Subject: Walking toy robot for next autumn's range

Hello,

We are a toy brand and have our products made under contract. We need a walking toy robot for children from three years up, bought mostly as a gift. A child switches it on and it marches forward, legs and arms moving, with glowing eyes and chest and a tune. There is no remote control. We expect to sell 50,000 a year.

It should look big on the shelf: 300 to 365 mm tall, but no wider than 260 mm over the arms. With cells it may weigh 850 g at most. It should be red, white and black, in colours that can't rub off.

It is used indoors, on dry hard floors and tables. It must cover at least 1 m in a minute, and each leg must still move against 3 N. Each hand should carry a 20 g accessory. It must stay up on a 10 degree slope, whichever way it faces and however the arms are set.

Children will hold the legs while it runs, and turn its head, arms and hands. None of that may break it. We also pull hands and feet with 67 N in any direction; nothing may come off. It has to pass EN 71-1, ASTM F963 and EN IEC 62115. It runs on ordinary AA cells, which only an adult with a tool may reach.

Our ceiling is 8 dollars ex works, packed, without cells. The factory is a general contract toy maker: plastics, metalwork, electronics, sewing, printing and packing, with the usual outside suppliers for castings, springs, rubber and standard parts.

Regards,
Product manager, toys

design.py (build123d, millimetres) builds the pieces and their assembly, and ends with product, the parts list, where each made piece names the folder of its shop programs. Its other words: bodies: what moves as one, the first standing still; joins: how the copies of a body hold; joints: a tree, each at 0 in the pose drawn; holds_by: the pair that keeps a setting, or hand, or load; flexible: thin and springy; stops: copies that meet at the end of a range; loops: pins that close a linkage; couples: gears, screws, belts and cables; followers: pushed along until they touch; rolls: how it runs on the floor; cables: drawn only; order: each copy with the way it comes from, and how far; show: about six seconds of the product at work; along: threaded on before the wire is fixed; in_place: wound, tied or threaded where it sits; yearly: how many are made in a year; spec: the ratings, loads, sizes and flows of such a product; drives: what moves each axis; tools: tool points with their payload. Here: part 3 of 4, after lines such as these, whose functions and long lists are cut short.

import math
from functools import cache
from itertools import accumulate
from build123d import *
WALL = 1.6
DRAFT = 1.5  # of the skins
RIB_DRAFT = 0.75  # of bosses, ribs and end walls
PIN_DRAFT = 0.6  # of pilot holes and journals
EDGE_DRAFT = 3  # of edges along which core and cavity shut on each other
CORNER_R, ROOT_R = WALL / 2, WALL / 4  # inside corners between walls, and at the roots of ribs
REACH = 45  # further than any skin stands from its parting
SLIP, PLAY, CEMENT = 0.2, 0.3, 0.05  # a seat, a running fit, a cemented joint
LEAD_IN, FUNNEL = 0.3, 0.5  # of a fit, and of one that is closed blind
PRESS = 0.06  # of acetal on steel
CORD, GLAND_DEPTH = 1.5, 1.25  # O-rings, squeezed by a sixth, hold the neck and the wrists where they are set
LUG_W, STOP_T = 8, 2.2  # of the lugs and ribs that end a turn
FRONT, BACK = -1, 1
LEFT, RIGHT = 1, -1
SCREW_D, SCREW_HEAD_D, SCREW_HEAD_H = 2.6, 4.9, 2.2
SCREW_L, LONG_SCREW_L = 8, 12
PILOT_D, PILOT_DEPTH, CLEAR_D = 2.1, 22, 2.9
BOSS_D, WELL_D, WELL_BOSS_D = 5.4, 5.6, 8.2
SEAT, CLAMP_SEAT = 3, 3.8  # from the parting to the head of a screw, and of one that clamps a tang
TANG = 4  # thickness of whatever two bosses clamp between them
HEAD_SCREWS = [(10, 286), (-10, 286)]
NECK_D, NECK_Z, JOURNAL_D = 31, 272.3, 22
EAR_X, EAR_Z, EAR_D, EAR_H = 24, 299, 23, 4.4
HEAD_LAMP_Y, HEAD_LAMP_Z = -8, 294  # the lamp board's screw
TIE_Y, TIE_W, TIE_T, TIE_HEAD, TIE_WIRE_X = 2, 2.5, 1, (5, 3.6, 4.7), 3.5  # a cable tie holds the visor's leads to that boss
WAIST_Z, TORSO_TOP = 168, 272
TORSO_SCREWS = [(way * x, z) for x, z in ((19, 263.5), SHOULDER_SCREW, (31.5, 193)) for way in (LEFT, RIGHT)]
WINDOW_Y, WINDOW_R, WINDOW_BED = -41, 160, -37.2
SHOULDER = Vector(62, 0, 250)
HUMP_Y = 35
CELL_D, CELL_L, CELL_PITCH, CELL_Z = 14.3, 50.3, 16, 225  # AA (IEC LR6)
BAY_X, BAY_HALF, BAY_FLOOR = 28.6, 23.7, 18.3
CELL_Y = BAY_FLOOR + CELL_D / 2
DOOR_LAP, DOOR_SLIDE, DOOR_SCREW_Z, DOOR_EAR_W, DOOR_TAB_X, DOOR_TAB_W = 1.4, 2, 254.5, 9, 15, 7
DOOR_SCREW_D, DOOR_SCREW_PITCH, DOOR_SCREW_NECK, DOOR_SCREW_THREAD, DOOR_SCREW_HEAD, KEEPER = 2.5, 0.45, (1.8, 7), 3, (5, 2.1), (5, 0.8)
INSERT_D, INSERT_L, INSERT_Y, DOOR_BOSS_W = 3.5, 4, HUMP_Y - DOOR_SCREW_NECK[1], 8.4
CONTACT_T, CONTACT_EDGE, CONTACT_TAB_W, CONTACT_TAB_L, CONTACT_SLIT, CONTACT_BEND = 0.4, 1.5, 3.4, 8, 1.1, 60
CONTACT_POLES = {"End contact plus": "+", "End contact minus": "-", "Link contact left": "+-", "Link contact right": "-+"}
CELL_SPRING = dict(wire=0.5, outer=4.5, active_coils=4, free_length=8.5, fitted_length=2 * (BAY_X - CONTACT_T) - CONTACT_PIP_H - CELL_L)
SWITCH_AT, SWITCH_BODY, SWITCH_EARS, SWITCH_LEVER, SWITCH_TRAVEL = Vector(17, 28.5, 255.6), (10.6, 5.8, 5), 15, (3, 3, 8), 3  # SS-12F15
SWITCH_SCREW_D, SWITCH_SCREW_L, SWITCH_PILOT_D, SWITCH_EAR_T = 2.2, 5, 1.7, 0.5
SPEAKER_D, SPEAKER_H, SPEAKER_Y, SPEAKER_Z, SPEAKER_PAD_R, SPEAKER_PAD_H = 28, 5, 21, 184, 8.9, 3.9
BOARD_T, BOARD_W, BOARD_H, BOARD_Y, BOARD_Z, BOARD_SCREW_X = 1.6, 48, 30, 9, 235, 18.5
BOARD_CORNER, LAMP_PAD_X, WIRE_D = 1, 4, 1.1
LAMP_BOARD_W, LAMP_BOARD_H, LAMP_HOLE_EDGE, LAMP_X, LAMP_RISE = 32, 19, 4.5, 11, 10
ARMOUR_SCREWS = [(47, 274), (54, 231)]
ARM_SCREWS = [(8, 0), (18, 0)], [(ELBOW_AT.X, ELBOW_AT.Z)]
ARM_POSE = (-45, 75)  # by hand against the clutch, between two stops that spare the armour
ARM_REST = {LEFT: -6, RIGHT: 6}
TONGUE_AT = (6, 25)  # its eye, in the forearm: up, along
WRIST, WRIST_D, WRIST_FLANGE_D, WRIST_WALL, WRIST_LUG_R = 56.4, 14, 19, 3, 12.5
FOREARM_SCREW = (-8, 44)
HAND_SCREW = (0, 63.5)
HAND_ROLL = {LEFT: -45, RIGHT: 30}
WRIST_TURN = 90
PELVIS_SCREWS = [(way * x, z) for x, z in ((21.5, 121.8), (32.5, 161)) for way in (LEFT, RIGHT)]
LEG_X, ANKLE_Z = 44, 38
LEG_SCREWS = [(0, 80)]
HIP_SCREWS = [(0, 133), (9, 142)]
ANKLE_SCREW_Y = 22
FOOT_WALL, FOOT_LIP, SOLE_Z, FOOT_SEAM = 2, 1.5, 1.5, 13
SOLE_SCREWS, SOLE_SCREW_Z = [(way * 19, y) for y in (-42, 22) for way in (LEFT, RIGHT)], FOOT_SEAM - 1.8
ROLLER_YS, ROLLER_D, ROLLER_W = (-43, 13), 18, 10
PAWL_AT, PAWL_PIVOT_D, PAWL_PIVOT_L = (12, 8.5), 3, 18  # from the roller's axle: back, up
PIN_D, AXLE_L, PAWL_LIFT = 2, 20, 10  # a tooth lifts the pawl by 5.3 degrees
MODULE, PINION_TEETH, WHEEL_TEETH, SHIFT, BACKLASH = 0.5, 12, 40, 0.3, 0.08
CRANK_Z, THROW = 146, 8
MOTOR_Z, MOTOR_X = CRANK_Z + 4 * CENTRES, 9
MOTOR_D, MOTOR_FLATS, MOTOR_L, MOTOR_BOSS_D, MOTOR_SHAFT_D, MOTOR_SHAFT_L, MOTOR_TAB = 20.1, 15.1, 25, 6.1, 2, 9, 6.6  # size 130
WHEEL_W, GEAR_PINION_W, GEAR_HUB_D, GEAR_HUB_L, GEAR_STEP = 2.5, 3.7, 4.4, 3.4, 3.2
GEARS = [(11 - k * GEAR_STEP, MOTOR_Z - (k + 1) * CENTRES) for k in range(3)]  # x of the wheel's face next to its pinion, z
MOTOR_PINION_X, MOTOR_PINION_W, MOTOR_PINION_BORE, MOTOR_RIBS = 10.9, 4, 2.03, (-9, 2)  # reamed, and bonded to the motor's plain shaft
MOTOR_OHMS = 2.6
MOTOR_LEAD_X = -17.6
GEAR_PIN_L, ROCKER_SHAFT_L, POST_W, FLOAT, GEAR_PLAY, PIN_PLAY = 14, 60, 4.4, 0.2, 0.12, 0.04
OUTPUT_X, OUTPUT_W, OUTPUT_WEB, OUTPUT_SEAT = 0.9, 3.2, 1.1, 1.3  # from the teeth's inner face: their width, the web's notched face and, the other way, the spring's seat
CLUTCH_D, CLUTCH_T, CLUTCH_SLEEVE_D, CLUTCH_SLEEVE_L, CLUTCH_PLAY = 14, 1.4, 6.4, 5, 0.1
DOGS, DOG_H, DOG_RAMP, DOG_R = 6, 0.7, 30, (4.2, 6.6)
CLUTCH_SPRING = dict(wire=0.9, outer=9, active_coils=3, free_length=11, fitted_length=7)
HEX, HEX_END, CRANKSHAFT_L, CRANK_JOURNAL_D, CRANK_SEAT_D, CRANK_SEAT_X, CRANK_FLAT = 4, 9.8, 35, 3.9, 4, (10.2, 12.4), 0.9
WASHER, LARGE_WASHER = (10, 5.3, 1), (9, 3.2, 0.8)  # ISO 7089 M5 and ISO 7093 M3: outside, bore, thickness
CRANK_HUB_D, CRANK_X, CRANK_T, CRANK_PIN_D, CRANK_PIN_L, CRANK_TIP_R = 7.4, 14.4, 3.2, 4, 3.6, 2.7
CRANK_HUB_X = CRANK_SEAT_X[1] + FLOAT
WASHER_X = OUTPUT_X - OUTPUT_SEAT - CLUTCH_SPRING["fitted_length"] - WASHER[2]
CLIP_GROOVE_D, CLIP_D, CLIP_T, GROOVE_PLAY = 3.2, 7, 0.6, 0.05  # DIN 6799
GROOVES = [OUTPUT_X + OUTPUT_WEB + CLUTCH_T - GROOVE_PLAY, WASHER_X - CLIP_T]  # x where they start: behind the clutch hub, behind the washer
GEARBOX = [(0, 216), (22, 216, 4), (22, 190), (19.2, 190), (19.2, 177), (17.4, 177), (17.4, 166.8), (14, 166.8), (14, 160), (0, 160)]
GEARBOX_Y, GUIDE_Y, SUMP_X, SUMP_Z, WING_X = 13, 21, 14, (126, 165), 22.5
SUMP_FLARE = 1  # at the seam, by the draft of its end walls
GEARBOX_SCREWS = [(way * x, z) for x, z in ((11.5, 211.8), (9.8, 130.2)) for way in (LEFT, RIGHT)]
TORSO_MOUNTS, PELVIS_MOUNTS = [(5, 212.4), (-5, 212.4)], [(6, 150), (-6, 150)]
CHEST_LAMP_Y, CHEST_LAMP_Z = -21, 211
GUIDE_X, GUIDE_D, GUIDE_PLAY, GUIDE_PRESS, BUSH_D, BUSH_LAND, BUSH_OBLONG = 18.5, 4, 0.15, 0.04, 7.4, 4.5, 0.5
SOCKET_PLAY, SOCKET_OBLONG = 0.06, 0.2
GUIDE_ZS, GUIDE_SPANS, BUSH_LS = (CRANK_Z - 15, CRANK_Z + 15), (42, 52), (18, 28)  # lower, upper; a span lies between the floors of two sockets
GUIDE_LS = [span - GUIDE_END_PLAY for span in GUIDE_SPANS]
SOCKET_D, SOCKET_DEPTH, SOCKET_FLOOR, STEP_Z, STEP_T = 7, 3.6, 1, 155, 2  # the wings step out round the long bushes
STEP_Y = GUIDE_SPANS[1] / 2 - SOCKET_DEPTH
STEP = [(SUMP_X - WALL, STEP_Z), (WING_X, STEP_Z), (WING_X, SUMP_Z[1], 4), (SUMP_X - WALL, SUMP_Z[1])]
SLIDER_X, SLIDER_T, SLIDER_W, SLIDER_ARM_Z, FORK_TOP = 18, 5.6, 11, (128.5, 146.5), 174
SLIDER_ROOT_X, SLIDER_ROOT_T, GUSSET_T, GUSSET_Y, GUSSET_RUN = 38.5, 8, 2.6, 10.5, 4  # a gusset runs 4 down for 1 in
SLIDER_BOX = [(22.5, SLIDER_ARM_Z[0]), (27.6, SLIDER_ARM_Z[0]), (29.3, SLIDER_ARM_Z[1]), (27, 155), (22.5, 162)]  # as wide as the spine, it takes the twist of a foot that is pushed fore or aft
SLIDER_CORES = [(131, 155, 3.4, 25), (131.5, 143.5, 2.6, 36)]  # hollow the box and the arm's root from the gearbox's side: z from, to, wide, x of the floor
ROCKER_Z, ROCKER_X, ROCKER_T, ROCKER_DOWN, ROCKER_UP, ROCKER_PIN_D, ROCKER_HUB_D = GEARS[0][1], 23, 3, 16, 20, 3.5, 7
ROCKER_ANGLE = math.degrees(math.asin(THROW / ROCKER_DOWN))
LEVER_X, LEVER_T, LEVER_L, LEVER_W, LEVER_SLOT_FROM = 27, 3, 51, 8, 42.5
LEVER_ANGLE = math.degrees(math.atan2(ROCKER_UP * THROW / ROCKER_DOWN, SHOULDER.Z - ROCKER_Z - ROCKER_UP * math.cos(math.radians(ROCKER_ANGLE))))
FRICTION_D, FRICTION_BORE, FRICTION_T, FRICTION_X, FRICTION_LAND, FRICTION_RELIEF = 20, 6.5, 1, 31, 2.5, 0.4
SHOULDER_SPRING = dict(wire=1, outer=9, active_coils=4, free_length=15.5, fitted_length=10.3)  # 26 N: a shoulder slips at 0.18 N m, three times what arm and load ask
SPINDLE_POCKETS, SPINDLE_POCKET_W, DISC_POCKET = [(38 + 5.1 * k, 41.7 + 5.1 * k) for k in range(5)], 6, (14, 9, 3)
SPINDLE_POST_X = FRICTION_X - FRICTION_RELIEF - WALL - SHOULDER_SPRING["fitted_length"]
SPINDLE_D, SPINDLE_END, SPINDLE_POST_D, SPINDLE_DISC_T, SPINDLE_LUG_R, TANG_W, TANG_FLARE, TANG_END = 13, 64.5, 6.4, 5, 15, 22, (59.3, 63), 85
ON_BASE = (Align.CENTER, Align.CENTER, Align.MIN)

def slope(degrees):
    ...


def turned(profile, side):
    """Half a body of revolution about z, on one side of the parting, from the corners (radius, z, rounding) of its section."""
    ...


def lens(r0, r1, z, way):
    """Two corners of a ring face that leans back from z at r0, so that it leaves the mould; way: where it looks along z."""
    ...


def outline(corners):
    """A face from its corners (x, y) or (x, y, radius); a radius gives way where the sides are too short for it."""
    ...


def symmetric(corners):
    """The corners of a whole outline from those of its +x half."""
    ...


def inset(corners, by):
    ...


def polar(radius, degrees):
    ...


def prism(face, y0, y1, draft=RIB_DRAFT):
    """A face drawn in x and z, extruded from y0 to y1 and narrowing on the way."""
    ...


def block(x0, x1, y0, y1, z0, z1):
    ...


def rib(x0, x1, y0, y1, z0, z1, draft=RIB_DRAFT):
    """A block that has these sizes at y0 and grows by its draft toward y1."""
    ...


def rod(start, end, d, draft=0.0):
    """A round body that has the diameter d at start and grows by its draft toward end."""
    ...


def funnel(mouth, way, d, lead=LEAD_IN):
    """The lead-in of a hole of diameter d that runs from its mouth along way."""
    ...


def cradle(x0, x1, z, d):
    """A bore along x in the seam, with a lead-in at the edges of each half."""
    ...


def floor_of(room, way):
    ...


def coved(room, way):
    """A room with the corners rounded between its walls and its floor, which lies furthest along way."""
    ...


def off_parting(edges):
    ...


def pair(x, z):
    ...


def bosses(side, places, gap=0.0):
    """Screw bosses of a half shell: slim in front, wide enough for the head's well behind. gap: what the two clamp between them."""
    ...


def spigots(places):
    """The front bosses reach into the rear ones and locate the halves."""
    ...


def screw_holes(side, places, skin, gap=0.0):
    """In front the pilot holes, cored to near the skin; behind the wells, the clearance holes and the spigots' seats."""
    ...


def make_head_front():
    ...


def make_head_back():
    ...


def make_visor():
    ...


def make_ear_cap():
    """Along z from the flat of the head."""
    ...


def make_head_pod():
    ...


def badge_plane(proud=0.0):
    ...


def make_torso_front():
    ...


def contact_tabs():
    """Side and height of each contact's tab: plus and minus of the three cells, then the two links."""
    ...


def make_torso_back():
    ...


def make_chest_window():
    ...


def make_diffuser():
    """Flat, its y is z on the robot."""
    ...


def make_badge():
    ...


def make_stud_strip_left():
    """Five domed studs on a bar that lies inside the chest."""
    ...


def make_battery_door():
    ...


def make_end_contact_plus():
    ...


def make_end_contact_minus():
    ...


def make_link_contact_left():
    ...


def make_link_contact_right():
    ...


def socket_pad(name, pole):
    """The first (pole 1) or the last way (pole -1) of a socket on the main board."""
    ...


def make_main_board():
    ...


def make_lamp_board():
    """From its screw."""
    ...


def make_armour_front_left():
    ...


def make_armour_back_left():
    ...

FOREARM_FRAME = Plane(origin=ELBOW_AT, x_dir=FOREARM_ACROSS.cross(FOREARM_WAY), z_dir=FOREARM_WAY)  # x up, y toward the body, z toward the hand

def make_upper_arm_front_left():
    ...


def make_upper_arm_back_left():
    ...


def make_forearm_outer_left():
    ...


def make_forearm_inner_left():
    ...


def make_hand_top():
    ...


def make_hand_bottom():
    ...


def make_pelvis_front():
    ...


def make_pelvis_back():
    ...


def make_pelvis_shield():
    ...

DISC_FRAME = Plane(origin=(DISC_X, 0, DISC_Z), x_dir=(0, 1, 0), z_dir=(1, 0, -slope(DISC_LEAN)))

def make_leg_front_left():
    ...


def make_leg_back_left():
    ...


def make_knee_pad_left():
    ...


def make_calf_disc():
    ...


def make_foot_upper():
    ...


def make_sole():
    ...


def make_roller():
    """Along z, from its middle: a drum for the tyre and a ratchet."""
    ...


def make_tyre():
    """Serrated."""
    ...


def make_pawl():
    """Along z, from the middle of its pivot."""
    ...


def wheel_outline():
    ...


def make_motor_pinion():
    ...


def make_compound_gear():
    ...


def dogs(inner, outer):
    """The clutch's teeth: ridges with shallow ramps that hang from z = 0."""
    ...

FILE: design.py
def make_output_gear():
    """It rides on the clutch hub, and the spring presses its notches onto the hub's teeth."""
    bore = CLUTCH_SLEEVE_D + CLUTCH_PLAY
    with BuildPart() as gear:
        extrude(wheel_outline(), OUTPUT_W)
        add(rod((0, 0, -OUTPUT_SEAT), (0, 0, 0), CLUTCH_D + 2 * WALL, DRAFT))
        add(rod((0, 0, OUTPUT_WEB), (0, 0, OUTPUT_W), CLUTCH_D + 2 * PLAY), mode=Mode.SUBTRACT)
        with Locations((0, 0, OUTPUT_WEB)):
            add(dogs(DOG_R[0] - SLIP, DOG_R[1] + PLAY), mode=Mode.SUBTRACT)
        add([rod((0, 0, OUTPUT_W), (0, 0, -OUTPUT_SEAT), bore), funnel((0, 0, OUTPUT_WEB), (0, 0, -1), bore)], mode=Mode.SUBTRACT)
    return gear.part


def hexagon(across_flats):
    with BuildSketch() as section:
        RegularPolygon(across_flats / 2, 6, major_radius=False)
    return section.face()


def make_clutch_hub():
    """Pressed onto the hexagon, so that the output gear has one running fit only."""
    with BuildPart() as hub:
        Cylinder(CLUTCH_D / 2, CLUTCH_T, align=ON_BASE)
        add([*dogs(*DOG_R), rod((0, 0, 0), (0, 0, -CLUTCH_SLEEVE_L), CLUTCH_SLEEVE_D, -PIN_DRAFT)])
        chamfer(hub.edges().group_by(Axis.Z)[0], LEAD_IN)
        extrude(hexagon(HEX - PRESS), CLUTCH_SLEEVE_L, both=True, mode=Mode.SUBTRACT)
        extrude(Pos(0, 0, CLUTCH_T) * hexagon(HEX + 2 * LEAD_IN), -2 * LEAD_IN, taper=45, mode=Mode.SUBTRACT)
    return hub.part


def make_crankshaft():
    """The hexagon takes the torque from the clutch, and its grooves the spring's thrust. The journals run in the gearbox; their flats set the cranks half a turn apart."""
    end, r = CRANKSHAFT_L / 2, CRANK_JOURNAL_D / 2
    with BuildPart() as shaft:
        with BuildSketch(Plane.XZ):
            add(outline([(0, 0), (HEX, 0), (HEX, HEX_END), (r, HEX_END), (r, end - LEAD_IN), (r - LEAD_IN, end), (0, end)]))
        revolve(axis=Axis.Z)
        add(block(-HEX, HEX, r - CRANK_FLAT, HEX, CRANK_HUB_X, end), mode=Mode.SUBTRACT)
        mirror(about=Plane.XY)
        extrude(hexagon(HEX), end, both=True, mode=Mode.INTERSECT)
        add([Pos(0, 0, x) * ring(2 * HEX, CLIP_GROOVE_D, CLIP_T + GROOVE_PLAY) for x in GROOVES], mode=Mode.SUBTRACT)
    return shaft.part


def make_crank():
    """From the face of its web, the pin toward -x. It is pressed onto the shaft as far as the end of the flat."""
    hub, r = CRANK_HUB_X - CRANK_X, (CRANK_JOURNAL_D - PRESS) / 2
    with BuildPart() as crank:
        with BuildSketch():
            Circle(CRANK_HUB_D / 2 + 0.8)
            with Locations((-THROW, 0)):
                Circle(CRANK_TIP_R)
            lean = math.degrees(math.acos((CRANK_HUB_D / 2 + 0.8 - CRANK_TIP_R) / THROW))
            (x0, y0), (x1, y1) = polar(CRANK_HUB_D / 2 + 0.8, 180 - lean), polar(CRANK_TIP_R, 180 - lean)
            Polygon((x0, y0), (x1 - THROW, y1), (x1 - THROW, -y1), (x0, -y0), align=None)
        extrude(amount=CRANK_T, taper=RIB_DRAFT)
        add([rod((0, 0, 0), (0, 0, hub), CRANK_HUB_D, -PIN_DRAFT), rod((-THROW, 0, CRANK_T), (-THROW, 0, CRANK_T + CRANK_PIN_L), CRANK_PIN_D, -PIN_DRAFT)])
        chamfer(crank.edges().group_by(Axis.Z)[-1], LEAD_IN)
        with BuildSketch(Plane.XY.offset(hub)) as bore:
            Circle(r)
            with Locations((0, r - CRANK_FLAT + PRESS / 2)):
                Rectangle(HEX, HEX, align=(Align.CENTER, Align.MIN), mode=Mode.SUBTRACT)
        extrude(amount=CRANK_T - hub, mode=Mode.SUBTRACT)
        with BuildSketch(Plane.XY.offset(hub)):
            add(bore.sketch_local)
            offset(amount=LEAD_IN, kind=Kind.INTERSECTION)
        extrude(amount=2 * LEAD_IN, taper=45, mode=Mode.SUBTRACT)
    return crank.part


def gear_span(k):
    """x of the two ends of a compound gear."""
    return GEARS[k][0] - GEAR_PINION_W, GEARS[k][0] + WHEEL_W + GEAR_HUB_L


def gearbox_bays(side):
    """The room beside the sump in which cranks and sliders run, with the channel for a crank's hub and the step for a long bush."""
    inner, top, hub = SUMP_X + 0.27, SUMP_Z[1] + SUMP_FLARE, CRANK_HUB_D / 2 + SLIP
    bays = [room for way in (LEFT, RIGHT) for room in (rib(way * inner, way * REACH, side * (GUIDE_Y - WALL), -side, SUMP_Z[0] - 5, top),
                                                       rib(way * (inner + STEP_Y * slope(RIB_DRAFT) - (GUIDE_Y - WALL) * slope(RIB_DRAFT)), way * REACH, side * STEP_Y, -side, STEP_Z + STEP_T, top),
                                                       rib(way * (CRANK_SEAT_X[1] + (GUIDE_Y - WALL) * slope(PIN_DRAFT)), way * REACH, side * (GUIDE_Y - WALL), -side, CRANK_Z - hub, CRANK_Z + hub, PIN_DRAFT))]
    return [room.fillet(CORNER_R, floor_of(room, (0, side, 0)).edges().filter_by(lambda edge: edge.center().Z < SUMP_Z[1])) for room in bays]  # the wings' roots carry the legs


def gearbox_body(side, wall=0.0):
    """A closed tray round motor and gears, and a deeper sump whose floor runs out as two wings. With wall: the room inside."""
    wide, start = SUMP_X if wall else WING_X, -side * bool(wall)
    tray = [(x and x - wall, z + math.copysign(wall, MOTOR_Z - z), *(r - wall for r in rest)) for x, z, *rest in GEARBOX]
    sump = symmetric([(0, SUMP_Z[1]), (wide, SUMP_Z[1], 4), (wide, SUMP_Z[0], 4), (0, SUMP_Z[0])])
    tubs = [prism(outline(symmetric(tray)), start, side * (GEARBOX_Y - wall)), prism(inset(sump, wall or -SUMP_FLARE), start, side * (GUIDE_Y - wall), RIB_DRAFT if wall else EDGE_DRAFT)]
    with BuildPart() as body:
        add([coved(tub, (0, side, 0)) for tub in tubs] if wall == WALL else tubs)
        if not wall:
            add([prism(inset([(way * x, *rest) for x, *rest in STEP], -SUMP_FLARE), 0, side * (STEP_Y + STEP_T), EDGE_DRAFT) for way in (LEFT, RIGHT)])
    return body.part


def gearbox_seam_holes(side):
    """Seats of the pins, the crankshaft and the motor, and the notch for the motor's leads."""
    can = rod((MOTOR_X - MOTOR_L, 0, MOTOR_Z), (MOTOR_X, 0, MOTOR_Z), MOTOR_D + 0.1) & rib(-REACH, REACH, side * 11, -side, MOTOR_Z - MOTOR_FLATS / 2, MOTOR_Z + MOTOR_FLATS / 2, PIN_DRAFT)
    top = GEARBOX[0][1]
    return [can, cradle(MOTOR_X - 1, MOTOR_PINION_X, MOTOR_Z, MOTOR_BOSS_D + 0.1),
            block(MOTOR_LEAD_X - WIRE_D / 2 - 0.05, MOTOR_LEAD_X + WIRE_D / 2 + 0.05, -side, side * (WIRE_D + 0.05), top - 2 * WALL, top + 1),
            cradle(-ROCKER_X, ROCKER_X, ROCKER_Z, PIN_D + PIN_PLAY), cradle(-CRANK_HUB_X, CRANK_HUB_X, CRANK_Z, CRANK_SEAT_D),
            *(cradle(x - GEAR_PIN_L / 2 - PLAY, x + GEAR_PIN_L / 2 + PLAY, z, PIN_D + PIN_PLAY) for k in (1, 2) for x, z in [(sum(gear_span(k)) / 2, GEARS[k][1])])]


def guide_sockets():
    """x, z and the depth of the floor of each guide rod's socket."""
    return [(x, z, span / 2) for z, span in zip(GUIDE_ZS, GUIDE_SPANS) for x in (GUIDE_X, -GUIDE_X)]


def gearbox_half(side, inner_features):
    """The guide rods are pressed into the back, and find the front by its funnels."""
    def post(x0, x1, z, wide):
        return rib(x0, x1, -side, side * REACH, z - wide / 2, z + wide / 2, PIN_DRAFT)

    with BuildPart() as room:
        add(gearbox_body(side, WALL))
        add(bosses(side, GEARBOX_SCREWS) + inner_features, mode=Mode.SUBTRACT)
        for k, (_, z) in enumerate(GEARS):  # a post at each end of each gear
            first, last = gear_span(k)
            add([post(first - FLOAT, first - FLOAT - (3.1 if k else WALL), z, POST_W), post(last + FLOAT, REACH, z, POST_W)], mode=Mode.SUBTRACT)
        add([post(way * CRANK_SEAT_X[0], way * REACH, CRANK_Z, CRANK_HUB_D + 2 * (SLIP + WALL)) for way in (LEFT, RIGHT)], mode=Mode.SUBTRACT)
        add([post(MOTOR_X + 0.15, MOTOR_X + 1.5, MOTOR_Z, 12), *(post(x, x + 1.2, MOTOR_Z, MOTOR_FLATS + 2 * WALL) for x in MOTOR_RIBS)], mode=Mode.SUBTRACT)
        add(post(MOTOR_X - MOTOR_L - 0.15, MOTOR_X - MOTOR_L - 0.15 - WALL, MOTOR_Z - MOTOR_FLATS / 2, 8), mode=Mode.SUBTRACT)  # behind the motor, under its terminals
        fillet([edge for floor in room.faces().filter_by(Plane.XZ) for root in floor.inner_wires() for edge in off_parting(root.edges()) if side * edge.center().Y > GEARBOX_Y - 2 * WALL], ROOT_R)
    with BuildPart() as box:
        add(gearbox_body(side))
        add(gearbox_bays(side), mode=Mode.SUBTRACT)
        add(Pos(0, 0, ROCKER_Z) * Rot(0, 90, 0) * turned([(0, PLAY - ROCKER_X), (2.8, PLAY - ROCKER_X), (2.8, ROCKER_X - PLAY), (0, ROCKER_X - PLAY)], side))  # the rockers bear on it
        for x, z, floor in guide_sockets():
            with BuildSketch(facing((x, side * (floor - SOCKET_DEPTH), z), (0, side, 0)) * Rot(90, 0, 0)):
                add(outline([(0, 0), (SOCKET_D / 2, 0), (SOCKET_D / 2, SOCKET_DEPTH - 0.5), (GUIDE_D / 2, SOCKET_DEPTH + SOCKET_FLOOR), (0, SOCKET_DEPTH + SOCKET_FLOOR)]))
            revolve(axis=Axis((x, 0, z), (0, 1, 0)))
        add(room, mode=Mode.SUBTRACT)
        add(gearbox_seam_holes(side), mode=Mode.SUBTRACT)
        for x, z, floor in guide_sockets():
            wide = GUIDE_D + (-GUIDE_PRESS if side == BACK else SOCKET_PLAY + SOCKET_OBLONG)
            with BuildSketch(Plane.XZ):
                with Locations((x, z)):
                    if side == FRONT and z > CRANK_Z:
                        SlotOverall(wide, wide - SOCKET_OBLONG)
                    else:
                        Circle(wide / 2)
            extrude(amount=-side * floor, mode=Mode.SUBTRACT)
            add(funnel((x, side * (floor - SOCKET_DEPTH), z), (0, side, 0), wide, FUNNEL), mode=Mode.SUBTRACT)
    return box.part


def make_gearbox_front():
    lamp = Vector(0, CHEST_LAMP_Y, CHEST_LAMP_Z)
    with BuildPart() as box:
        add(gearbox_half(FRONT, []))
        add([*spigots(GEARBOX_SCREWS), rod(lamp, (0, 0.5 - GEARBOX_Y, CHEST_LAMP_Z), BOSS_D, RIB_DRAFT)])
        add([*screw_holes(FRONT, GEARBOX_SCREWS, gearbox_body(FRONT)), rod(lamp, lamp + (0, SCREW_L, 0), PILOT_D, -PIN_DRAFT)], mode=Mode.SUBTRACT)
    return box.part


def make_gearbox_back():
    mounts = [Vector(x, y, z) for places, y in ((TORSO_MOUNTS, GEARBOX_Y), (PELVIS_MOUNTS, GUIDE_Y)) for x, z in places]
    with BuildPart() as box:
        add(gearbox_half(BACK, [rod(at - (0, SCREW_L + 0.8, 0), at, BOSS_D, RIB_DRAFT) for at in mounts]))
        add([*screw_holes(BACK, GEARBOX_SCREWS, None), *(rod(at, at - (0, SCREW_L - 0.6, 0), PILOT_D, -PIN_DRAFT) for at in mounts)], mode=Mode.SUBTRACT)
    return box.part

def slider_slots():
    """The crank pin's blind slot, the fork for the rocker's pin, the box's hollow and the grease pocket between the lands of each bush, all open toward the gearbox."""
    with BuildPart() as slots:
        for z0, z1, wide, deep in ((CRANK_Z - THROW - 0.3, CRANK_Z + THROW + 0.3, CRANK_PIN_D, CRANK_PIN_L), (ROCKER_Z - ROCKER_DOWN - 0.3, ROCKER_Z, ROCKER_PIN_D, SLIDER_T)):
            with BuildSketch(Plane.YZ.offset(SLIDER_X)):
                with Locations((0, (z0 + z1) / 2)):
                    SlotCenterToCenter(z1 - z0, wide + SLIP + 0.05, rotation=90)
            extrude(amount=deep, taper=PIN_DRAFT)
        for z0, z1, wide, floor in SLIDER_CORES:
            with BuildSketch(Plane.YZ.offset(SUMP_X)):
                with Locations((0, (z0 + z1) / 2)):
                    SlotOverall(z1 - z0, wide, rotation=90)
            extrude(amount=floor - SUMP_X, taper=PIN_DRAFT)
        for z, length in zip(GUIDE_ZS, BUSH_LS):
            r = (GUIDE_D + GUIDE_PLAY + BUSH_OBLONG) / 2 + 0.05
            with BuildSketch(Plane.XZ):
                add(outline([(SUMP_X, z - r - 0.1), (GUIDE_X + r, z - r, r), (GUIDE_X + r, z + r, r), (SUMP_X, z + r + 0.1)]))
            extrude(amount=length / 2 - BUSH_LAND, both=True)
    return slots.solids()


def make_slider():
    """At mid stroke on the left. Two bushes run on the guide rods; the flat arm, which grows out of a box and is thicker until it is through the leg's wall, carries the leg."""
    (low, high), (x0, z0), (x1, z1) = SLIDER_ARM_Z, *((LEG_X + x, z) for x, z in HIP_SCREWS)
    fork, back, bore = ROCKER_X - PLAY, SLIDER_X + SLIDER_T, GUIDE_D + GUIDE_PLAY
    spine = [(SLIDER_X, GUIDE_ZS[0] - 3), (back, GUIDE_ZS[0] - 3, 2), (back, GUIDE_ZS[1]), (fork, GUIDE_ZS[1] + 3), (fork, FORK_TOP), (SLIDER_X, FORK_TOP)]
    with BuildPart() as slider:
        for side in (FRONT, BACK):
            add([prism(outline(spine), 0, side * SLIDER_W / 2), *(rod((GUIDE_X, 0, z), (GUIDE_X, side * length / 2, z), BUSH_D, -PIN_DRAFT) for z, length in zip(GUIDE_ZS, BUSH_LS))])
            add([prism(outline([(back - 1, low), (SLIDER_ROOT_X, low), (SLIDER_ROOT_X, high), (back - 1, high)]), 0, side * SLIDER_ROOT_T / 2), prism(outline(SLIDER_BOX), 0, side * SLIDER_W / 2)])
            gusset = rib(SLIDER_X + 0.3, SLIDER_X + GUSSET_T, side * GUSSET_Y, 0, *GUIDE_ZS)  # props the long bush
            add(gusset.split(Plane(origin=(0, side * GUSSET_Y, GUIDE_ZS[1] - BUSH_D / 2), z_dir=(0, -GUSSET_RUN * side, 1)), Keep.TOP))
        with BuildSketch(Plane.XZ):
            add(outline([(back, low), (x0 + 3, low, 4), (x1 + 4.5, z1 - 3, 4), (x1 + 4.5, high, 4), (back, high)]))
            with Locations((x0, z0), (x1, z1)):
                Circle(CLEAR_D / 2, mode=Mode.SUBTRACT)
        extrude(amount=TANG / 2, both=True)
        add(slider_slots(), mode=Mode.SUBTRACT)
        with BuildSketch(Plane.XZ):
            with Locations((GUIDE_X, GUIDE_ZS[0])):
                SlotCenterToCenter(BUSH_OBLONG, bore, rotation=90)
            with Locations((GUIDE_X, GUIDE_ZS[1])):
                Circle(bore / 2)
        extrude(amount=REACH, both=True, mode=Mode.SUBTRACT)
        add([funnel((GUIDE_X, side * length / 2, z), (0, -side, 0), bore) for z, length in zip(GUIDE_ZS, BUSH_LS) for side in (FRONT, BACK)], mode=Mode.SUBTRACT)
    return slider.part


def make_rocker():
    """It turns the slider's stroke round, so that each arm swings against its leg."""
    with BuildPart() as rocker:
        with BuildSketch():
            add(outline(symmetric([(0, ROCKER_UP + 3), (2.8, ROCKER_UP + 3, 2.8), (ROCKER_HUB_D / 2 + 1, 0, 20), (2.8, -ROCKER_DOWN - 3, 2.8), (0, -ROCKER_DOWN - 3)])))
        extrude(amount=ROCKER_T, taper=RIB_DRAFT)
        add([rod((0, 0, ROCKER_T), (0, 0, ROCKER_SHAFT_L / 2 - ROCKER_X), ROCKER_HUB_D - 1, -PIN_DRAFT),
             rod((0, ROCKER_UP, ROCKER_T), (0, ROCKER_UP, LEVER_X + LEVER_T - ROCKER_X), ROCKER_PIN_D, -PIN_DRAFT),
             rod((0, -ROCKER_DOWN, 0), (0, -ROCKER_DOWN, SLIDER_X + 0.5 - ROCKER_X), ROCKER_PIN_D, -PIN_DRAFT)])
        chamfer(rocker.edges().group_by(Axis.Z)[0], LEAD_IN)
        Cylinder((PIN_D + GEAR_PLAY) / 2, ROCKER_SHAFT_L, mode=Mode.SUBTRACT)
        add(funnel((0, 0, 0), (0, 0, 1), PIN_D + GEAR_PLAY), mode=Mode.SUBTRACT)
    return rocker.part


def make_shoulder_lever():
    """A cup that takes the spring and bears with its rim on the friction washer, and a fork for the rocker's pin."""
    face = FRICTION_X - LEVER_X
    with BuildPart() as lever:
        with BuildSketch():
            add(outline(symmetric([(0, 0), (LEVER_W - 1, 0), (LEVER_W / 2, -LEVER_SLOT_FROM), (LEVER_W / 2, -LEVER_L, 1), (0, -LEVER_L)])))
            with Locations((0, -LEVER_SLOT_FROM - LEVER_W)):
                SlotOverall(2 * LEVER_W, ROCKER_PIN_D + SLIP, rotation=90, mode=Mode.SUBTRACT)
        extrude(amount=LEVER_T)
        add(rod((0, 0, face), (0, 0, 0), FRICTION_D, RIB_DRAFT))
        add([rod((0, 0, face - FRICTION_RELIEF - WALL), (0, 0, 0), FRICTION_D - 2 * WALL, RIB_DRAFT), rod((0, 0, 0), (0, 0, face), SPINDLE_POST_D + SLIP),
             rod((0, 0, face - FRICTION_RELIEF), (0, 0, face), FRICTION_D - 2 * FRICTION_LAND)], mode=Mode.SUBTRACT)
    return lever.part


def ring(outer, inner, high):
    with BuildPart() as part:
        Cylinder(outer / 2, high, align=ON_BASE)
        Cylinder(inner / 2, high, align=ON_BASE, mode=Mode.SUBTRACT)
    return part.part


def make_friction_washer():
    return ring(FRICTION_D, FRICTION_BORE, FRICTION_T)


def make_shoulder_spindle():
    """z is the robot's x: post for the lever, friction disc with its stop lug, journal, and the tang that the arm is screwed to."""
    disc, r = FRICTION_X + FRICTION_T, SPINDLE_D / 2
    with BuildPart() as spindle:
        with BuildSketch(Plane.XZ):
            add(outline([(0, disc), (FRICTION_D / 2, disc), *lens(r, FRICTION_D / 2, disc + SPINDLE_DISC_T, 1)[::-1], (r, SPINDLE_END - 1), (TANG / 2, SPINDLE_END), (0, SPINDLE_END)]))
        revolve(axis=Axis.Z)
        add([rod((0, 0, disc), (0, 0, SPINDLE_POST_X), SPINDLE_POST_D, -PIN_DRAFT),
             *(Rot(0, 0, way * 90) * rib(-way * (r + 1), -way * SPINDLE_LUG_R, LUG_W / 2, 0, disc + 0.1, disc + SPINDLE_DISC_T - 0.3, PIN_DRAFT) for way in (LEFT, RIGHT))])
        chamfer(spindle.edges().group_by(Axis.Z)[0], LEAD_IN)
        with BuildSketch(Plane.YZ):
            add(outline(symmetric([(0, TANG_END), (TANG_W / 2, TANG_END, 2), (TANG_W / 2, TANG_FLARE[1], 2), (r - 1, TANG_FLARE[0]), (0, TANG_FLARE[0])])))
            with Locations(*[(0, SHOULDER.X + x) for x, _ in ARM_SCREWS[0]]):
                Circle(CLEAR_D / 2, mode=Mode.SUBTRACT)
        extrude(amount=TANG / 2, both=True)
        add([Rot(0, 0, turn) * rib(-SPINDLE_POCKET_W / 2, SPINDLE_POCKET_W / 2, 1.2, r + 1, z0, z1) for z0, z1 in SPINDLE_POCKETS for turn in (90, -90)], mode=Mode.SUBTRACT)
        add(rod((0, 0, SPINDLE_POST_X), (0, 0, disc + DISC_POCKET[2]), PILOT_D, -PIN_DRAFT), mode=Mode.SUBTRACT)
        with BuildSketch(Plane.XY.offset(disc)):  # cores the disc out, inside the land that rubs
            Circle(DISC_POCKET[0] / 2)
            Circle(DISC_POCKET[1] / 2, mode=Mode.SUBTRACT)
        extrude(amount=DISC_POCKET[2], mode=Mode.SUBTRACT)
    return spindle.part


def coil(spring):
    return ring(spring["outer"], spring["outer"] - 2 * spring["wire"], spring["fitted_length"])


def make_clutch_spring():
    return coil(CLUTCH_SPRING)


def make_shoulder_spring():
    return coil(SHOULDER_SPRING)


def make_cell_spring():
    return coil(CELL_SPRING)


def pin(d, length, lead):
    with BuildPart() as part:
        Cylinder(d / 2, length, align=ON_BASE)
        chamfer(part.edges().filter_by(GeomType.CIRCLE), lead)
    return part.part


def make_guide_rod():
    return pin(GUIDE_D, GUIDE_LS[0], LEAD_IN)


def make_long_guide_rod():
    return pin(GUIDE_D, GUIDE_LS[1], LEAD_IN)


def make_rocker_shaft():
    return pin(PIN_D, ROCKER_SHAFT_L, LEAD_IN)


# ---------------------------------------------------------------- Bought parts


def make_gear_pin():
    return pin(PIN_D, GEAR_PIN_L, 0.2)  # ISO 2338


def make_axle():
    return pin(PIN_D, AXLE_L, 0.2)  # ISO 2338


def make_clip():
    """DIN 6799, open toward +x."""
    with BuildPart() as clip:
        with BuildSketch():
            Circle(CLIP_D / 2)
            Circle(CLIP_GROOVE_D / 2, mode=Mode.SUBTRACT)
            Rectangle(CLIP_D, 0.85 * CLIP_GROOVE_D, align=(Align.MIN, Align.CENTER), mode=Mode.SUBTRACT)
        extrude(amount=CLIP_T)
    return clip.part


def make_washer():
    return ring(*WASHER)


def make_large_washer():
    return ring(*LARGE_WASHER)


def tapping_screw(d, length, head_d, head_h):
    with BuildPart() as screw:
        with BuildSketch(Plane.XZ):
            add(outline([(0, -length), (0.1 * d, -length), (d / 2, 0.8 * d - length), (d / 2, 0), (head_d / 2, 0), (head_d / 2, head_h, head_h / 2), (0, head_h)]))
        revolve(axis=Axis.Z)
        with BuildSketch(Plane.XY.offset(head_h)):  # cross recess
            Rectangle(d, d / 4)
            Rectangle(d / 4, d)
        extrude(amount=-head_h / 2, mode=Mode.SUBTRACT)
    return screw.part


def make_screw():
    return tapping_screw(SCREW_D, SCREW_L, SCREW_HEAD_D, SCREW_HEAD_H)


def make_long_screw():
    return tapping_screw(SCREW_D, LONG_SCREW_L, SCREW_HEAD_D, SCREW_HEAD_H)


def make_switch_screw():
    return tapping_screw(SWITCH_SCREW_D, SWITCH_SCREW_L, 4.2, 1.8)


def make_door_screw():
    (neck_d, neck), (head_d, head_h), r = DOOR_SCREW_NECK, DOOR_SCREW_HEAD, DOOR_SCREW_D / 2
    with BuildPart() as screw:
        with BuildSketch(Plane.XZ):
            add(outline([(0, -neck - DOOR_SCREW_THREAD), (r - LEAD_IN, -neck - DOOR_SCREW_THREAD), (r, LEAD_IN - neck - DOOR_SCREW_THREAD), (r, -neck), (neck_d / 2, -neck), (neck_d / 2, 0),
                         (head_d / 2, 0), (head_d / 2, head_h, head_h / 2), (0, head_h)]))
        revolve(axis=Axis.Z)
        with BuildSketch(Plane.XY.offset(head_h)):  # cross recess
            Rectangle(2 * r, r / 2)
            Rectangle(r / 2, 2 * r)
        extrude(amount=-head_h / 2, mode=Mode.SUBTRACT)
    return screw.part


def make_keeper_washer():
    return ring(KEEPER[0], DOOR_SCREW_D, KEEPER[1])


def make_insert():
    with BuildPart() as insert:
        add(Pos(0, 0, -INSERT_L) * ring(INSERT_D, DOOR_SCREW_D, INSERT_L))
    return insert.part


def make_cell():
    with BuildPart() as cell:
        Cylinder(CELL_D / 2, CELL_L - 1.2, align=ON_BASE)
        chamfer(cell.edges().filter_by(GeomType.CIRCLE), 0.4)
        Cylinder(2.55, CELL_L, align=ON_BASE)
    return cell.part


def o_ring(bore):
    with BuildPart() as seal:
        Torus((bore + CORD) / 2, CORD / 2)
    return seal.part


def make_neck_ring():
    return o_ring(JOURNAL_D)


def make_wrist_ring():
    return o_ring(WRIST_D)


def make_cable_tie():
    """Drawn tight round the boss and a lead on each side of it, its tail cut off."""
    wide, tall = 2 * TIE_WIRE_X + WIRE_D + 0.2, BOSS_D + 2 * (TIE_Y + TIE_W / 2 - HEAD_LAMP_Y) * slope(PIN_DRAFT)
    with BuildPart() as tie:
        with BuildSketch():
            SlotOverall(wide + 2 * TIE_T, tall + 2 * TIE_T)
            SlotOverall(wide, tall, mode=Mode.SUBTRACT)
        extrude(amount=TIE_W / 2, both=True)
        with Locations((0, (tall + TIE_T + TIE_HEAD[1]) / 2)):
            Box(*TIE_HEAD)
    return tie.part


def make_motor():
    """Its front on z = 0, its flats toward y."""
    with BuildPart() as motor:
        for shrink, length in ((0, MOTOR_L - 5), (1, MOTOR_L)):  # can and end cap
            with BuildSketch():
                Circle((MOTOR_D - shrink) / 2)
                Rectangle(MOTOR_D, MOTOR_FLATS - shrink, mode=Mode.INTERSECT)
            extrude(amount=-length)
        fillet(motor.faces().sort_by(Axis.Z)[-1].edges(), 0.9)
        add(rod((0, 0, 1.6), (0, 0, -MOTOR_L - 1.5), MOTOR_BOSS_D))
        add([block(x - 0.2, x + 0.2, -1, 1, -MOTOR_L, -MOTOR_L - 3) for x in (MOTOR_TAB, -MOTOR_TAB)])
        Cylinder(MOTOR_SHAFT_D / 2 + 0.02, 5.2, mode=Mode.SUBTRACT)
    return motor.part


def make_motor_shaft():
    with BuildPart() as shaft:
        add(rod((0, 0, -2.5), (0, 0, MOTOR_SHAFT_L), MOTOR_SHAFT_D))
        chamfer(shaft.edges().group_by(Axis.Z)[-1], 0.2)
    return shaft.part


def make_speaker():
    """Its rim on z = 0, the magnet toward -z, the solder pads toward -y."""
    r = SPEAKER_D / 2
    with BuildPart() as speaker:
        with BuildSketch(Plane.XZ):
            add(outline([(0, -0.6), (4.9, -1.8), (r - 2, -0.4), (r - 2, 0), (r, 0), (r, -1.1), (r - 2.3, -1.1), (r - 2.6, -3.1), (6.75, -3.1), (6.75, -SPEAKER_H, 0.5), (0, -SPEAKER_H)]))
        revolve(axis=Axis.Z)
        add(block(-2.6, 2.6, -SPEAKER_PAD_R - 1.8, -SPEAKER_PAD_R + 1.8, -3, -SPEAKER_PAD_H))
    return speaker.part


def make_switch():
    """Its plate on z = 0, body and three lugs toward -z."""
    (long, wide, deep), (knob, _, _) = SWITCH_BODY, SWITCH_LEVER
    with BuildPart() as switch:
        with BuildSketch():
            RectangleRounded(SWITCH_EARS + 4.6, wide, 1)
            with Locations(*pair(SWITCH_EARS / 2, 0)):
                Circle(SWITCH_SCREW_D / 2 + 0.05, mode=Mode.SUBTRACT)
        extrude(amount=-SWITCH_EAR_T)
        add([block(-long / 2, long / 2, -wide / 2, wide / 2, 0, -deep), *(block(x - 0.2, x + 0.2, -1, 1, -deep, -deep - 3) for x in (-SWITCH_TRAVEL, 0, SWITCH_TRAVEL))])
        Box(knob + SWITCH_TRAVEL, knob + 0.1, 6, mode=Mode.SUBTRACT)
    return switch.part


def make_switch_lever():
    knob, _, high = SWITCH_LEVER
    with BuildPart() as lever:
        add(block(-knob / 2, knob / 2, -knob / 2, knob / 2, -3, high))
        chamfer(lever.edges().group_by(Axis.Z)[-1], LEAD_IN)
    return lever.part


# ---------------------------------------------------------------- Right-hand pieces


def other_hand(piece):
    with BuildPart() as twin:
        add(mirror(piece, Plane.YZ, mode=Mode.PRIVATE))
    return twin.part


def make_stud_strip_right():
    return other_hand(make_stud_strip_left())


def make_armour_front_right():
    return other_hand(make_armour_front_left())


def make_armour_back_right():
    return other_hand(make_armour_back_left())


def make_upper_arm_front_right():
    return other_hand(make_upper_arm_front_left())


def make_upper_arm_back_right():
    return other_hand(make_upper_arm_back_left())


def make_forearm_outer_right():
    return other_hand(make_forearm_outer_left())


def make_forearm_inner_right():
    return other_hand(make_forearm_inner_left())


def make_leg_front_right():
    return other_hand(make_leg_front_left())


def make_leg_back_right():
    return other_hand(make_leg_back_left())


def make_knee_pad_right():
    return other_hand(make_knee_pad_left())


# ---------------------------------------------------------------- Where the copies stand. The left leg is at the front end of its stroke.

SIDES = {LEFT: "left", RIGHT: "right"}
ALONG_X = Plane.YZ.location


def sided(way, place):
    """A place on the left side, or its mirror image."""
    (x, y, z), (a, b, c) = place.position, place.orientation
    return Location((way * x, y, z), (a, way * b, way * c))


def facing(at, way):
    return Plane(origin=at, x_dir=(0, 1, 0) if way[0] else (1, 0, 0), z_dir=way).location


def shaft(x, z, turn=0.0, way=LEFT):
    return sided(way, Pos(x, 0, z) * Rot(turn, 0, 0) * ALONG_X)


def shoulder(way, x):
    return shaft(x, SHOULDER.Z, ARM_REST[way], way)


def arm(way):
    return sided(way, Pos(SHOULDER) * Rot(ARM_REST[way], 0, 0))


def forearm(way):
    return arm(way) * sided(way, FOREARM_FRAME.location)


def hand(way):
    return forearm(way) * Rot(0, 0, way * (90 + HAND_ROLL[way]))


def leg(way):
    return Pos(way * LEG_X, -way * THROW, 0)


def from_behind(places, y=SEAT, on=Pos()):
    return [on * facing((x, y, z), (0, 1, 0)) for x, z in places]


def handed(way, places):
    return [(way * x, z) for x, z in places]


ROLLERS = [leg(way) * Pos(0, y, ROLLER_D / 2) * ALONG_X for way in SIDES for y in ROLLER_YS]
MAIN_BOARD = facing((0, BOARD_Y, BOARD_Z), (0, -1, 0))
LAMP_BOARDS = [facing((0, y, z), (0, -1, 0)) for y, z in ((CHEST_LAMP_Y, CHEST_LAMP_Z), (HEAD_LAMP_Y, HEAD_LAMP_Z))]
SWITCH = facing(SWITCH_AT, (0, 1, 0))
SPEAKER = facing((0, SPEAKER_Y, SPEAKER_Z), (0, 1, 0))
CONTACTS = [facing((way * BAY_X, BAY_FLOOR, z), (-way, 0, 0)) * Rot(0, 0, -90) for way, z in contact_tabs()]
CELL_SEATS = [facing((way * (BAY_X - CONTACT_T), CELL_Y, CELL_Z + k * CELL_PITCH), (-way, 0, 0)) for k, way in ((-1, RIGHT), (0, LEFT), (1, RIGHT))]  # each cell's minus end
SCREWS = {
    "head": from_behind(HEAD_SCREWS), "torso": from_behind(TORSO_SCREWS), "pelvis": from_behind(PELVIS_SCREWS), "gearbox": from_behind(GEARBOX_SCREWS),
    "torso mount": from_behind(TORSO_MOUNTS, GEARBOX_Y + WALL), "pelvis mount": from_behind(PELVIS_MOUNTS, GUIDE_Y + WALL),
    "board": [MAIN_BOARD * Pos(x, 0, BOARD_T) for x in (BOARD_SCREW_X, -BOARD_SCREW_X)], "chest lamp": [LAMP_BOARDS[0] * Pos(0, 0, BOARD_T)], "head lamp": [LAMP_BOARDS[1] * Pos(0, 0, BOARD_T)],
    **{f"{side} {use}": places for way, side in SIDES.items() for use, places in {
        "spindle": [shoulder(way, SPINDLE_POST_X - LARGE_WASHER[2]) * Rot(180, 0, 0)],
        "elbow": from_behind(handed(way, ARM_SCREWS[1]), on=arm(way)),
        "cuff": from_behind(handed(way, [FOREARM_SCREW]), on=forearm(way)),
        "hand": from_behind([HAND_SCREW], on=hand(way)),
        "shin": from_behind(handed(way, LEG_SCREWS), on=leg(way)),
        "ankle": [leg(way) * facing((0, y, ANKLE_Z - FOOT_WALL), (0, 0, -1)) for y in (ANKLE_SCREW_Y, -ANKLE_SCREW_Y)],
        "sole": [leg(way) * facing((x, y, SOLE_SCREW_Z), (0, 0, -1)) for x, y in SOLE_SCREWS]}.items()}}
LONG_SCREWS = {f"{side} {use}": from_behind(handed(way, places), CLAMP_SEAT, on) for way, side in SIDES.items()
               for use, places, on in (("armour", ARMOUR_SCREWS, Pos()), ("shoulder", ARM_SCREWS[0], arm(way)), ("tongue", [TONGUE_AT], forearm(way)), ("hip", HIP_SCREWS, leg(way)))}

if __name__ == "__main__":
    ear_cap, hand_top, hand_bottom, calf_disc, foot_upper, sole = make_ear_cap(), make_hand_top(), make_hand_bottom(), make_calf_disc(), make_foot_upper(), make_sole()
    roller, tyre, pawl, axle, gear, gear_pin, crank, slider, guide_rod = make_roller(), make_tyre(), make_pawl(), make_axle(), make_compound_gear(), make_gear_pin(), make_crank(), make_slider(), make_guide_rod()
    rocker, lever, friction_washer, spindle, shoulder_spring, large_washer = make_rocker(), make_shoulder_lever(), make_friction_washer(), make_shoulder_spindle(), make_shoulder_spring(), make_large_washer()
    lamp_board, cell, cell_spring = make_lamp_board(), make_cell(), make_cell_spring()
    screw, long_screw, switch_screw, wrist_ring, clip, long_guide_rod = make_screw(), make_long_screw(), make_switch_screw(), make_wrist_ring(), make_clip(), make_long_guide_rod()
    assembly = Compound(children=[
        Pos() * make_torso_back(),  # Torso back-1
        Pos() * make_torso_front(),  # Torso front-1
        Pos() * make_chest_window(),  # Chest window-1
        facing((0, WINDOW_BED, 0), (0, -1, 0)) * make_diffuser(),  # Diffuser-1
        badge_plane().location * make_badge(),  # Badge-1
        Pos() * make_stud_strip_left(),  # Stud strip left-1
        Pos() * make_stud_strip_right(),  # Stud strip right-1
        Pos() * make_armour_front_left(),  # Armour front left-1
        Pos() * make_armour_back_left(),  # Armour back left-1
        Pos() * make_armour_front_right(),  # Armour front right-1
        Pos() * make_armour_back_right(),  # Armour back right-1
        Pos() * make_head_front(),  # Head front-1
        Pos() * make_head_back(),  # Head back-1
        Pos() * make_visor(),  # Visor-1
        Pos() * make_head_pod(),  # Head pod-1
        *[shaft(EAR_X, EAR_Z, 0, way) * ear_cap for way in SIDES],  # Ear cap
        Pos(0, 0, TORSO_TOP + PLAY - CORD / 2 - 0.1) * make_neck_ring(),  # Neck ring-1
        facing((0, TIE_Y, HEAD_LAMP_Z), (0, -1, 0)) * make_cable_tie(),  # Cable tie-1
        Pos() * make_pelvis_front(),  # Pelvis front-1
        Pos() * make_pelvis_back(),  # Pelvis back-1
        Pos() * make_pelvis_shield(),  # Pelvis shield-1
        arm(LEFT) * make_upper_arm_front_left(),  # Upper arm front left-1
        arm(LEFT) * make_upper_arm_back_left(),  # Upper arm back left-1
        arm(RIGHT) * make_upper_arm_front_right(),  # Upper arm front right-1
        arm(RIGHT) * make_upper_arm_back_right(),  # Upper arm back right-1
        forearm(LEFT) * make_forearm_outer_left(),  # Forearm outer left-1
        forearm(LEFT) * make_forearm_inner_left(),  # Forearm inner left-1
        forearm(RIGHT) * make_forearm_outer_right(),  # Forearm outer right-1
        forearm(RIGHT) * make_forearm_inner_right(),  # Forearm inner right-1
        *[hand(way) * hand_top for way in SIDES],  # Hand top
        *[hand(way) * hand_bottom for way in SIDES],  # Hand bottom
        *[hand(way) * Pos(0, 0, WRIST + PLAY - CORD / 2 - 0.1) * wrist_ring for way in SIDES],  # Wrist ring
        leg(LEFT) * make_leg_front_left(),  # Leg front left-1
        leg(LEFT) * make_leg_back_left(),  # Leg back left-1
        leg(LEFT) * make_knee_pad_left(),  # Knee pad left-1
        leg(RIGHT) * make_leg_front_right(),  # Leg front right-1
        leg(RIGHT) * make_leg_back_right(),  # Leg back right-1
        leg(RIGHT) * make_knee_pad_right(),  # Knee pad right-1
        *[leg(way) * sided(way, DISC_FRAME.location) * calf_disc for way in SIDES],  # Calf disc
        *[leg(way) * foot_upper for way in SIDES],  # Foot upper
        *[leg(way) * sole for way in SIDES],  # Sole
        *[place * roller for place in ROLLERS],  # Roller
        *[place * Pos(0, 0, -ROLLER_W / 2) * tyre for place in ROLLERS],  # Tyre
        *[place * Pos(*PAWL_AT) * pawl for place in ROLLERS],  # Pawl
        *[place * Pos(0, 0, -AXLE_L / 2) * axle for place in ROLLERS],  # Axle
        Pos() * make_gearbox_back(),  # Gearbox back-1
        Pos() * make_gearbox_front(),  # Gearbox front-1
        shaft(MOTOR_X, MOTOR_Z) * make_motor(),  # Motor-1
        shaft(MOTOR_X, MOTOR_Z) * make_motor_shaft(),  # Motor shaft-1
        shaft(MOTOR_PINION_X, MOTOR_Z) * make_motor_pinion(),  # Motor pinion-1
        *[shaft(x, z) * gear for x, z in GEARS],  # Compound gear
        *[shaft((sum(gear_span(k)) - GEAR_PIN_L) / 2, GEARS[k][1]) * gear_pin for k in (1, 2)],  # Gear pin
        shaft(-ROCKER_SHAFT_L / 2, ROCKER_Z) * make_rocker_shaft(),  # Rocker shaft-1
        shaft(0, CRANK_Z) * make_crankshaft(),  # Crankshaft-1
        shaft(OUTPUT_X, CRANK_Z) * make_output_gear(),  # Output gear-1
        shaft(OUTPUT_X + OUTPUT_WEB, CRANK_Z) * make_clutch_hub(),  # Clutch hub-1
        shaft(GROOVES[0] + GROOVE_PLAY, CRANK_Z) * clip,  # Hub clip-1
        shaft(WASHER_X + WASHER[2], CRANK_Z) * make_clutch_spring(),  # Clutch spring-1
        shaft(WASHER_X, CRANK_Z) * make_washer(),  # Washer-1
        shaft(GROOVES[1], CRANK_Z) * clip,  # Spring clip-1
        *[shaft(CRANK_X, CRANK_Z, 0, way) * crank for way in SIDES],  # Crank
        *[Pos(0, -way * THROW, 0) * Rot(0, 0, 90 - 90 * way) * slider for way in SIDES],  # Slider
        *[facing((x, floor, z), (0, -1, 0)) * guide_rod for x, z, floor in guide_sockets()[:2]],  # Guide rod
        *[facing((x, floor, z), (0, -1, 0)) * long_guide_rod for x, z, floor in guide_sockets()[2:]],  # Long guide rod
        *[shaft(ROCKER_X, ROCKER_Z, -way * ROCKER_ANGLE, way) * rocker for way in SIDES],  # Rocker
        *[shaft(LEVER_X, SHOULDER.Z, way * LEVER_ANGLE, way) * lever for way in SIDES],  # Shoulder lever
        *[shoulder(way, FRICTION_X) * friction_washer for way in SIDES],  # Friction washer
        *[shoulder(way, 0) * spindle for way in SIDES],  # Shoulder spindle
        *[shoulder(way, SPINDLE_POST_X) * shoulder_spring for way in SIDES],  # Shoulder spring
        *[shoulder(way, SPINDLE_POST_X - LARGE_WASHER[2]) * large_washer for way in SIDES],  # Large washer
        MAIN_BOARD * make_main_board(),  # Main board-1
        *[place * lamp_board for place in LAMP_BOARDS],  # Lamp board
        SPEAKER * make_speaker(),  # Speaker-1
        SWITCH * make_switch(),  # Switch-1
        SWITCH * Pos(SWITCH_TRAVEL / 2, 0) * make_switch_lever(),  # Switch lever-1
        *[SWITCH * Pos(way * SWITCH_EARS / 2, 0, -SWITCH_EAR_T) * Rot(180, 0, 0) * switch_screw for way in SIDES],  # Switch screw
        CONTACTS[0] * make_end_contact_plus(),  # End contact plus-1
        CONTACTS[1] * make_end_contact_minus(),  # End contact minus-1
        CONTACTS[2] * make_link_contact_left(),  # Link contact left-1
        CONTACTS[3] * make_link_contact_right(),  # Link contact right-1
        *[place * cell_spring for place in CELL_SEATS],  # Cell spring
        *[place * Pos(0, 0, CELL_SPRING["fitted_length"]) * cell for place in CELL_SEATS],  # Cell
        Pos() * make_battery_door(),  # Battery door-1
        facing((0, INSERT_Y, DOOR_SCREW_Z), (0, 1, 0)) * make_insert(),  # Insert-1
        facing((0, INSERT_Y, DOOR_SCREW_Z), (0, 1, 0)) * make_keeper_washer(),  # Keeper washer-1
        facing((0, HUMP_Y, DOOR_SCREW_Z), (0, 1, 0)) * make_door_screw(),  # Door screw-1
        *[place * screw for places in SCREWS.values() for place in places],  # Screw
        *[place * long_screw for places in LONG_SCREWS.values() for place in places],  # Long screw
    ])


# ---------------------------------------------------------------- The product

WHITE, BLACK, RED, NATURAL = "white plastic", "black plastic", "#d2141a plastic", "#efeadb plastic"
X, Y, Z = [1, 0, 0], [0, 1, 0], [0, 0, 1]
AHEAD, DOWN = [0, -1, 0], [0, 0, -1]
COPY = {LEFT: 1, RIGHT: 2}
SPRUNG = [f"{name}-1" for name in list(CONTACT_POLES)[1:]]  # the contacts that carry the cells' springs
MOTOR = f"small brushed DC motor 130, 3 to 6 V, {MOTOR_OHMS} ohm, 6550 rpm and 3.5 mN m stalled at 3 V"
SLIDE_SWITCH = "panel slide switch SS-12F15, 0.5 A"


def made(material, finish, *names, **more):
    return {name: {"folder": name.lower().replace(" ", "_"), "material": material, "finish": finish, **more} for name in names}


def both(*names):
    return [f"{name} {side}" for name in names for side in SIDES.values()]


def screws(*uses):
    """The copies of the screws that serve these uses."""
    return [f"{name}-{k + 1}" for name, table in (("Screw", SCREWS), ("Long screw", LONG_SCREWS)) for k, use in enumerate(use for use, places in table.items() for _ in places) if use in uses]


def copies(name, *numbers):
    return [f"{name}-{k}" for k in numbers]


def point(place, *local):
    return [round(v, 3) for v in (place * Pos(*local)).position]


def heading(place, *local):
    return [round(v, 5) for v in (place * Pos(*local)).position - place.position]


def thread(male, start, end):
    return [{"male": male, "d": DOOR_SCREW_D, "pitch": DOOR_SCREW_PITCH, "from": [0, 0, start], "to": [0, 0, end]}]


def hinge(name, on, moves, at, axis=X, **more):
    return {"name": name, "type": "hinge", "on": on, "moves": moves, "at": at, "axis": axis, **more}


def put(names, way=None, travel=30):
    return {"put": [names] if isinstance(names, str) else names, **({"from": way, "travel": travel} if way else {})}


def meshed(name, z):
    """A wheel rolls into its seats on the pinion above it."""
    return {"put": [f"@{name}"], "turn": {"at": [0, 0, z + MODULE * WHEEL_TEETH / 2], "axis": X, "angle": -15}, "path": [[0, -1, -2], [0, -30, 0]]}


def stretched_on(name):
    """An O-ring is opened over the flange, and closes on the journal behind it."""
    return {"put": [name], "in_place": "opened"}


def group(name, *steps):
    return {"group": name, "steps": list(steps)}


def wire(colour, *stations):
    """Stations are (point, direction), on the torso unless they name another body first."""
    return {"d": WIRE_D, "finish": f"{colour} plastic", "through": [list(s) if len(s) == 3 else ["torso", *s] for s in stations]}


def socket_pin(name, pole):
    return point(MAIN_BOARD, *socket_pad(name, pole), BOARD_T)

def lamp_pad(k, pole):
    return point(LAMP_BOARDS[k], pole * LAMP_PAD_X, LAMP_RISE, 0)


def limb_bodies(way):
    side, n = SIDES[way], COPY[way]
    feet = (2 * n - 1, 2 * n)
    return {
        f"{side} leg": [f"Slider-{n}", f"Leg front {side}-1", f"Leg back {side}-1", f"Knee pad {side}-1", f"Calf disc-{n}", f"Foot upper-{n}", f"Sole-{n}", *copies("Axle", *feet), *screws(*(f"{side} {use}" for use in ("hip", "shin", "ankle", "sole")))],
        **{f"roller {k}": [f"Roller-{k}", f"Tyre-{k}"] for k in feet}, **{f"pawl {k}": [f"Pawl-{k}"] for k in feet},
        f"{side} rocker": [f"Rocker-{n}"],
        f"{side} lever": [f"Shoulder lever-{n}"],
        f"{side} arm": [f"Shoulder spindle-{n}", f"Friction washer-{n}", f"Shoulder spring-{n}", f"Large washer-{n}", f"Upper arm front {side}-1", f"Upper arm back {side}-1", f"Forearm outer {side}-1", f"Forearm inner {side}-1",
                        *screws(*(f"{side} {use}" for use in ("spindle", "shoulder", "elbow", "tongue", "cuff")))],
        f"{side} hand": [f"Hand top-{n}", f"Hand bottom-{n}", f"Wrist ring-{n}", *screws(f"{side} hand")]}


def wrist_range(way):
    return [-WRIST_TURN - way * HAND_ROLL[way], WRIST_TURN - way * HAND_ROLL[way]]


def limb_joints(way):
    side, n = SIDES[way], COPY[way]
    axis = point(shoulder(way, FRICTION_X), 0, 0, 0)
    return [
        {"name": f"{side} stride", "type": "slide", "on": "torso", "moves": f"{side} leg", "at": [way * GUIDE_X, -way * THROW, GUIDE_ZS[0]], "axis": Y, "range": sorted([0, 2 * way * THROW])},
        hinge(f"{side} rocker", "torso", f"{side} rocker", [way * ROCKER_X, 0, ROCKER_Z], range=sorted([0, 2 * way * ROCKER_ANGLE])),
        hinge(f"{side} swing", "torso", f"{side} lever", axis, range=sorted([0, -2 * way * LEVER_ANGLE])),
        hinge(f"{side} shoulder", f"{side} lever", f"{side} arm", axis, range=[end - ARM_REST[way] for end in ARM_POSE], holds_by=[f"Friction washer-{n}", f"Shoulder lever-{n}"]),
        hinge(f"{side} wrist", f"{side} arm", f"{side} hand", point(forearm(way), 0, 0, WRIST), heading(forearm(way), 0, 0, 1), range=wrist_range(way), holds_by=[f"Wrist ring-{n}", f"Forearm outer {side}-1"]),
        *(joint for k in (2 * n - 1, 2 * n) for joint in (hinge(f"roller {k}", f"{side} leg", f"roller {k}", point(ROLLERS[k - 1], 0, 0, 0)),
                                                           hinge(f"pawl {k}", f"{side} leg", f"pawl {k}", point(ROLLERS[k - 1], *PAWL_AT, 0), range=[-PAWL_LIFT, 1])))]
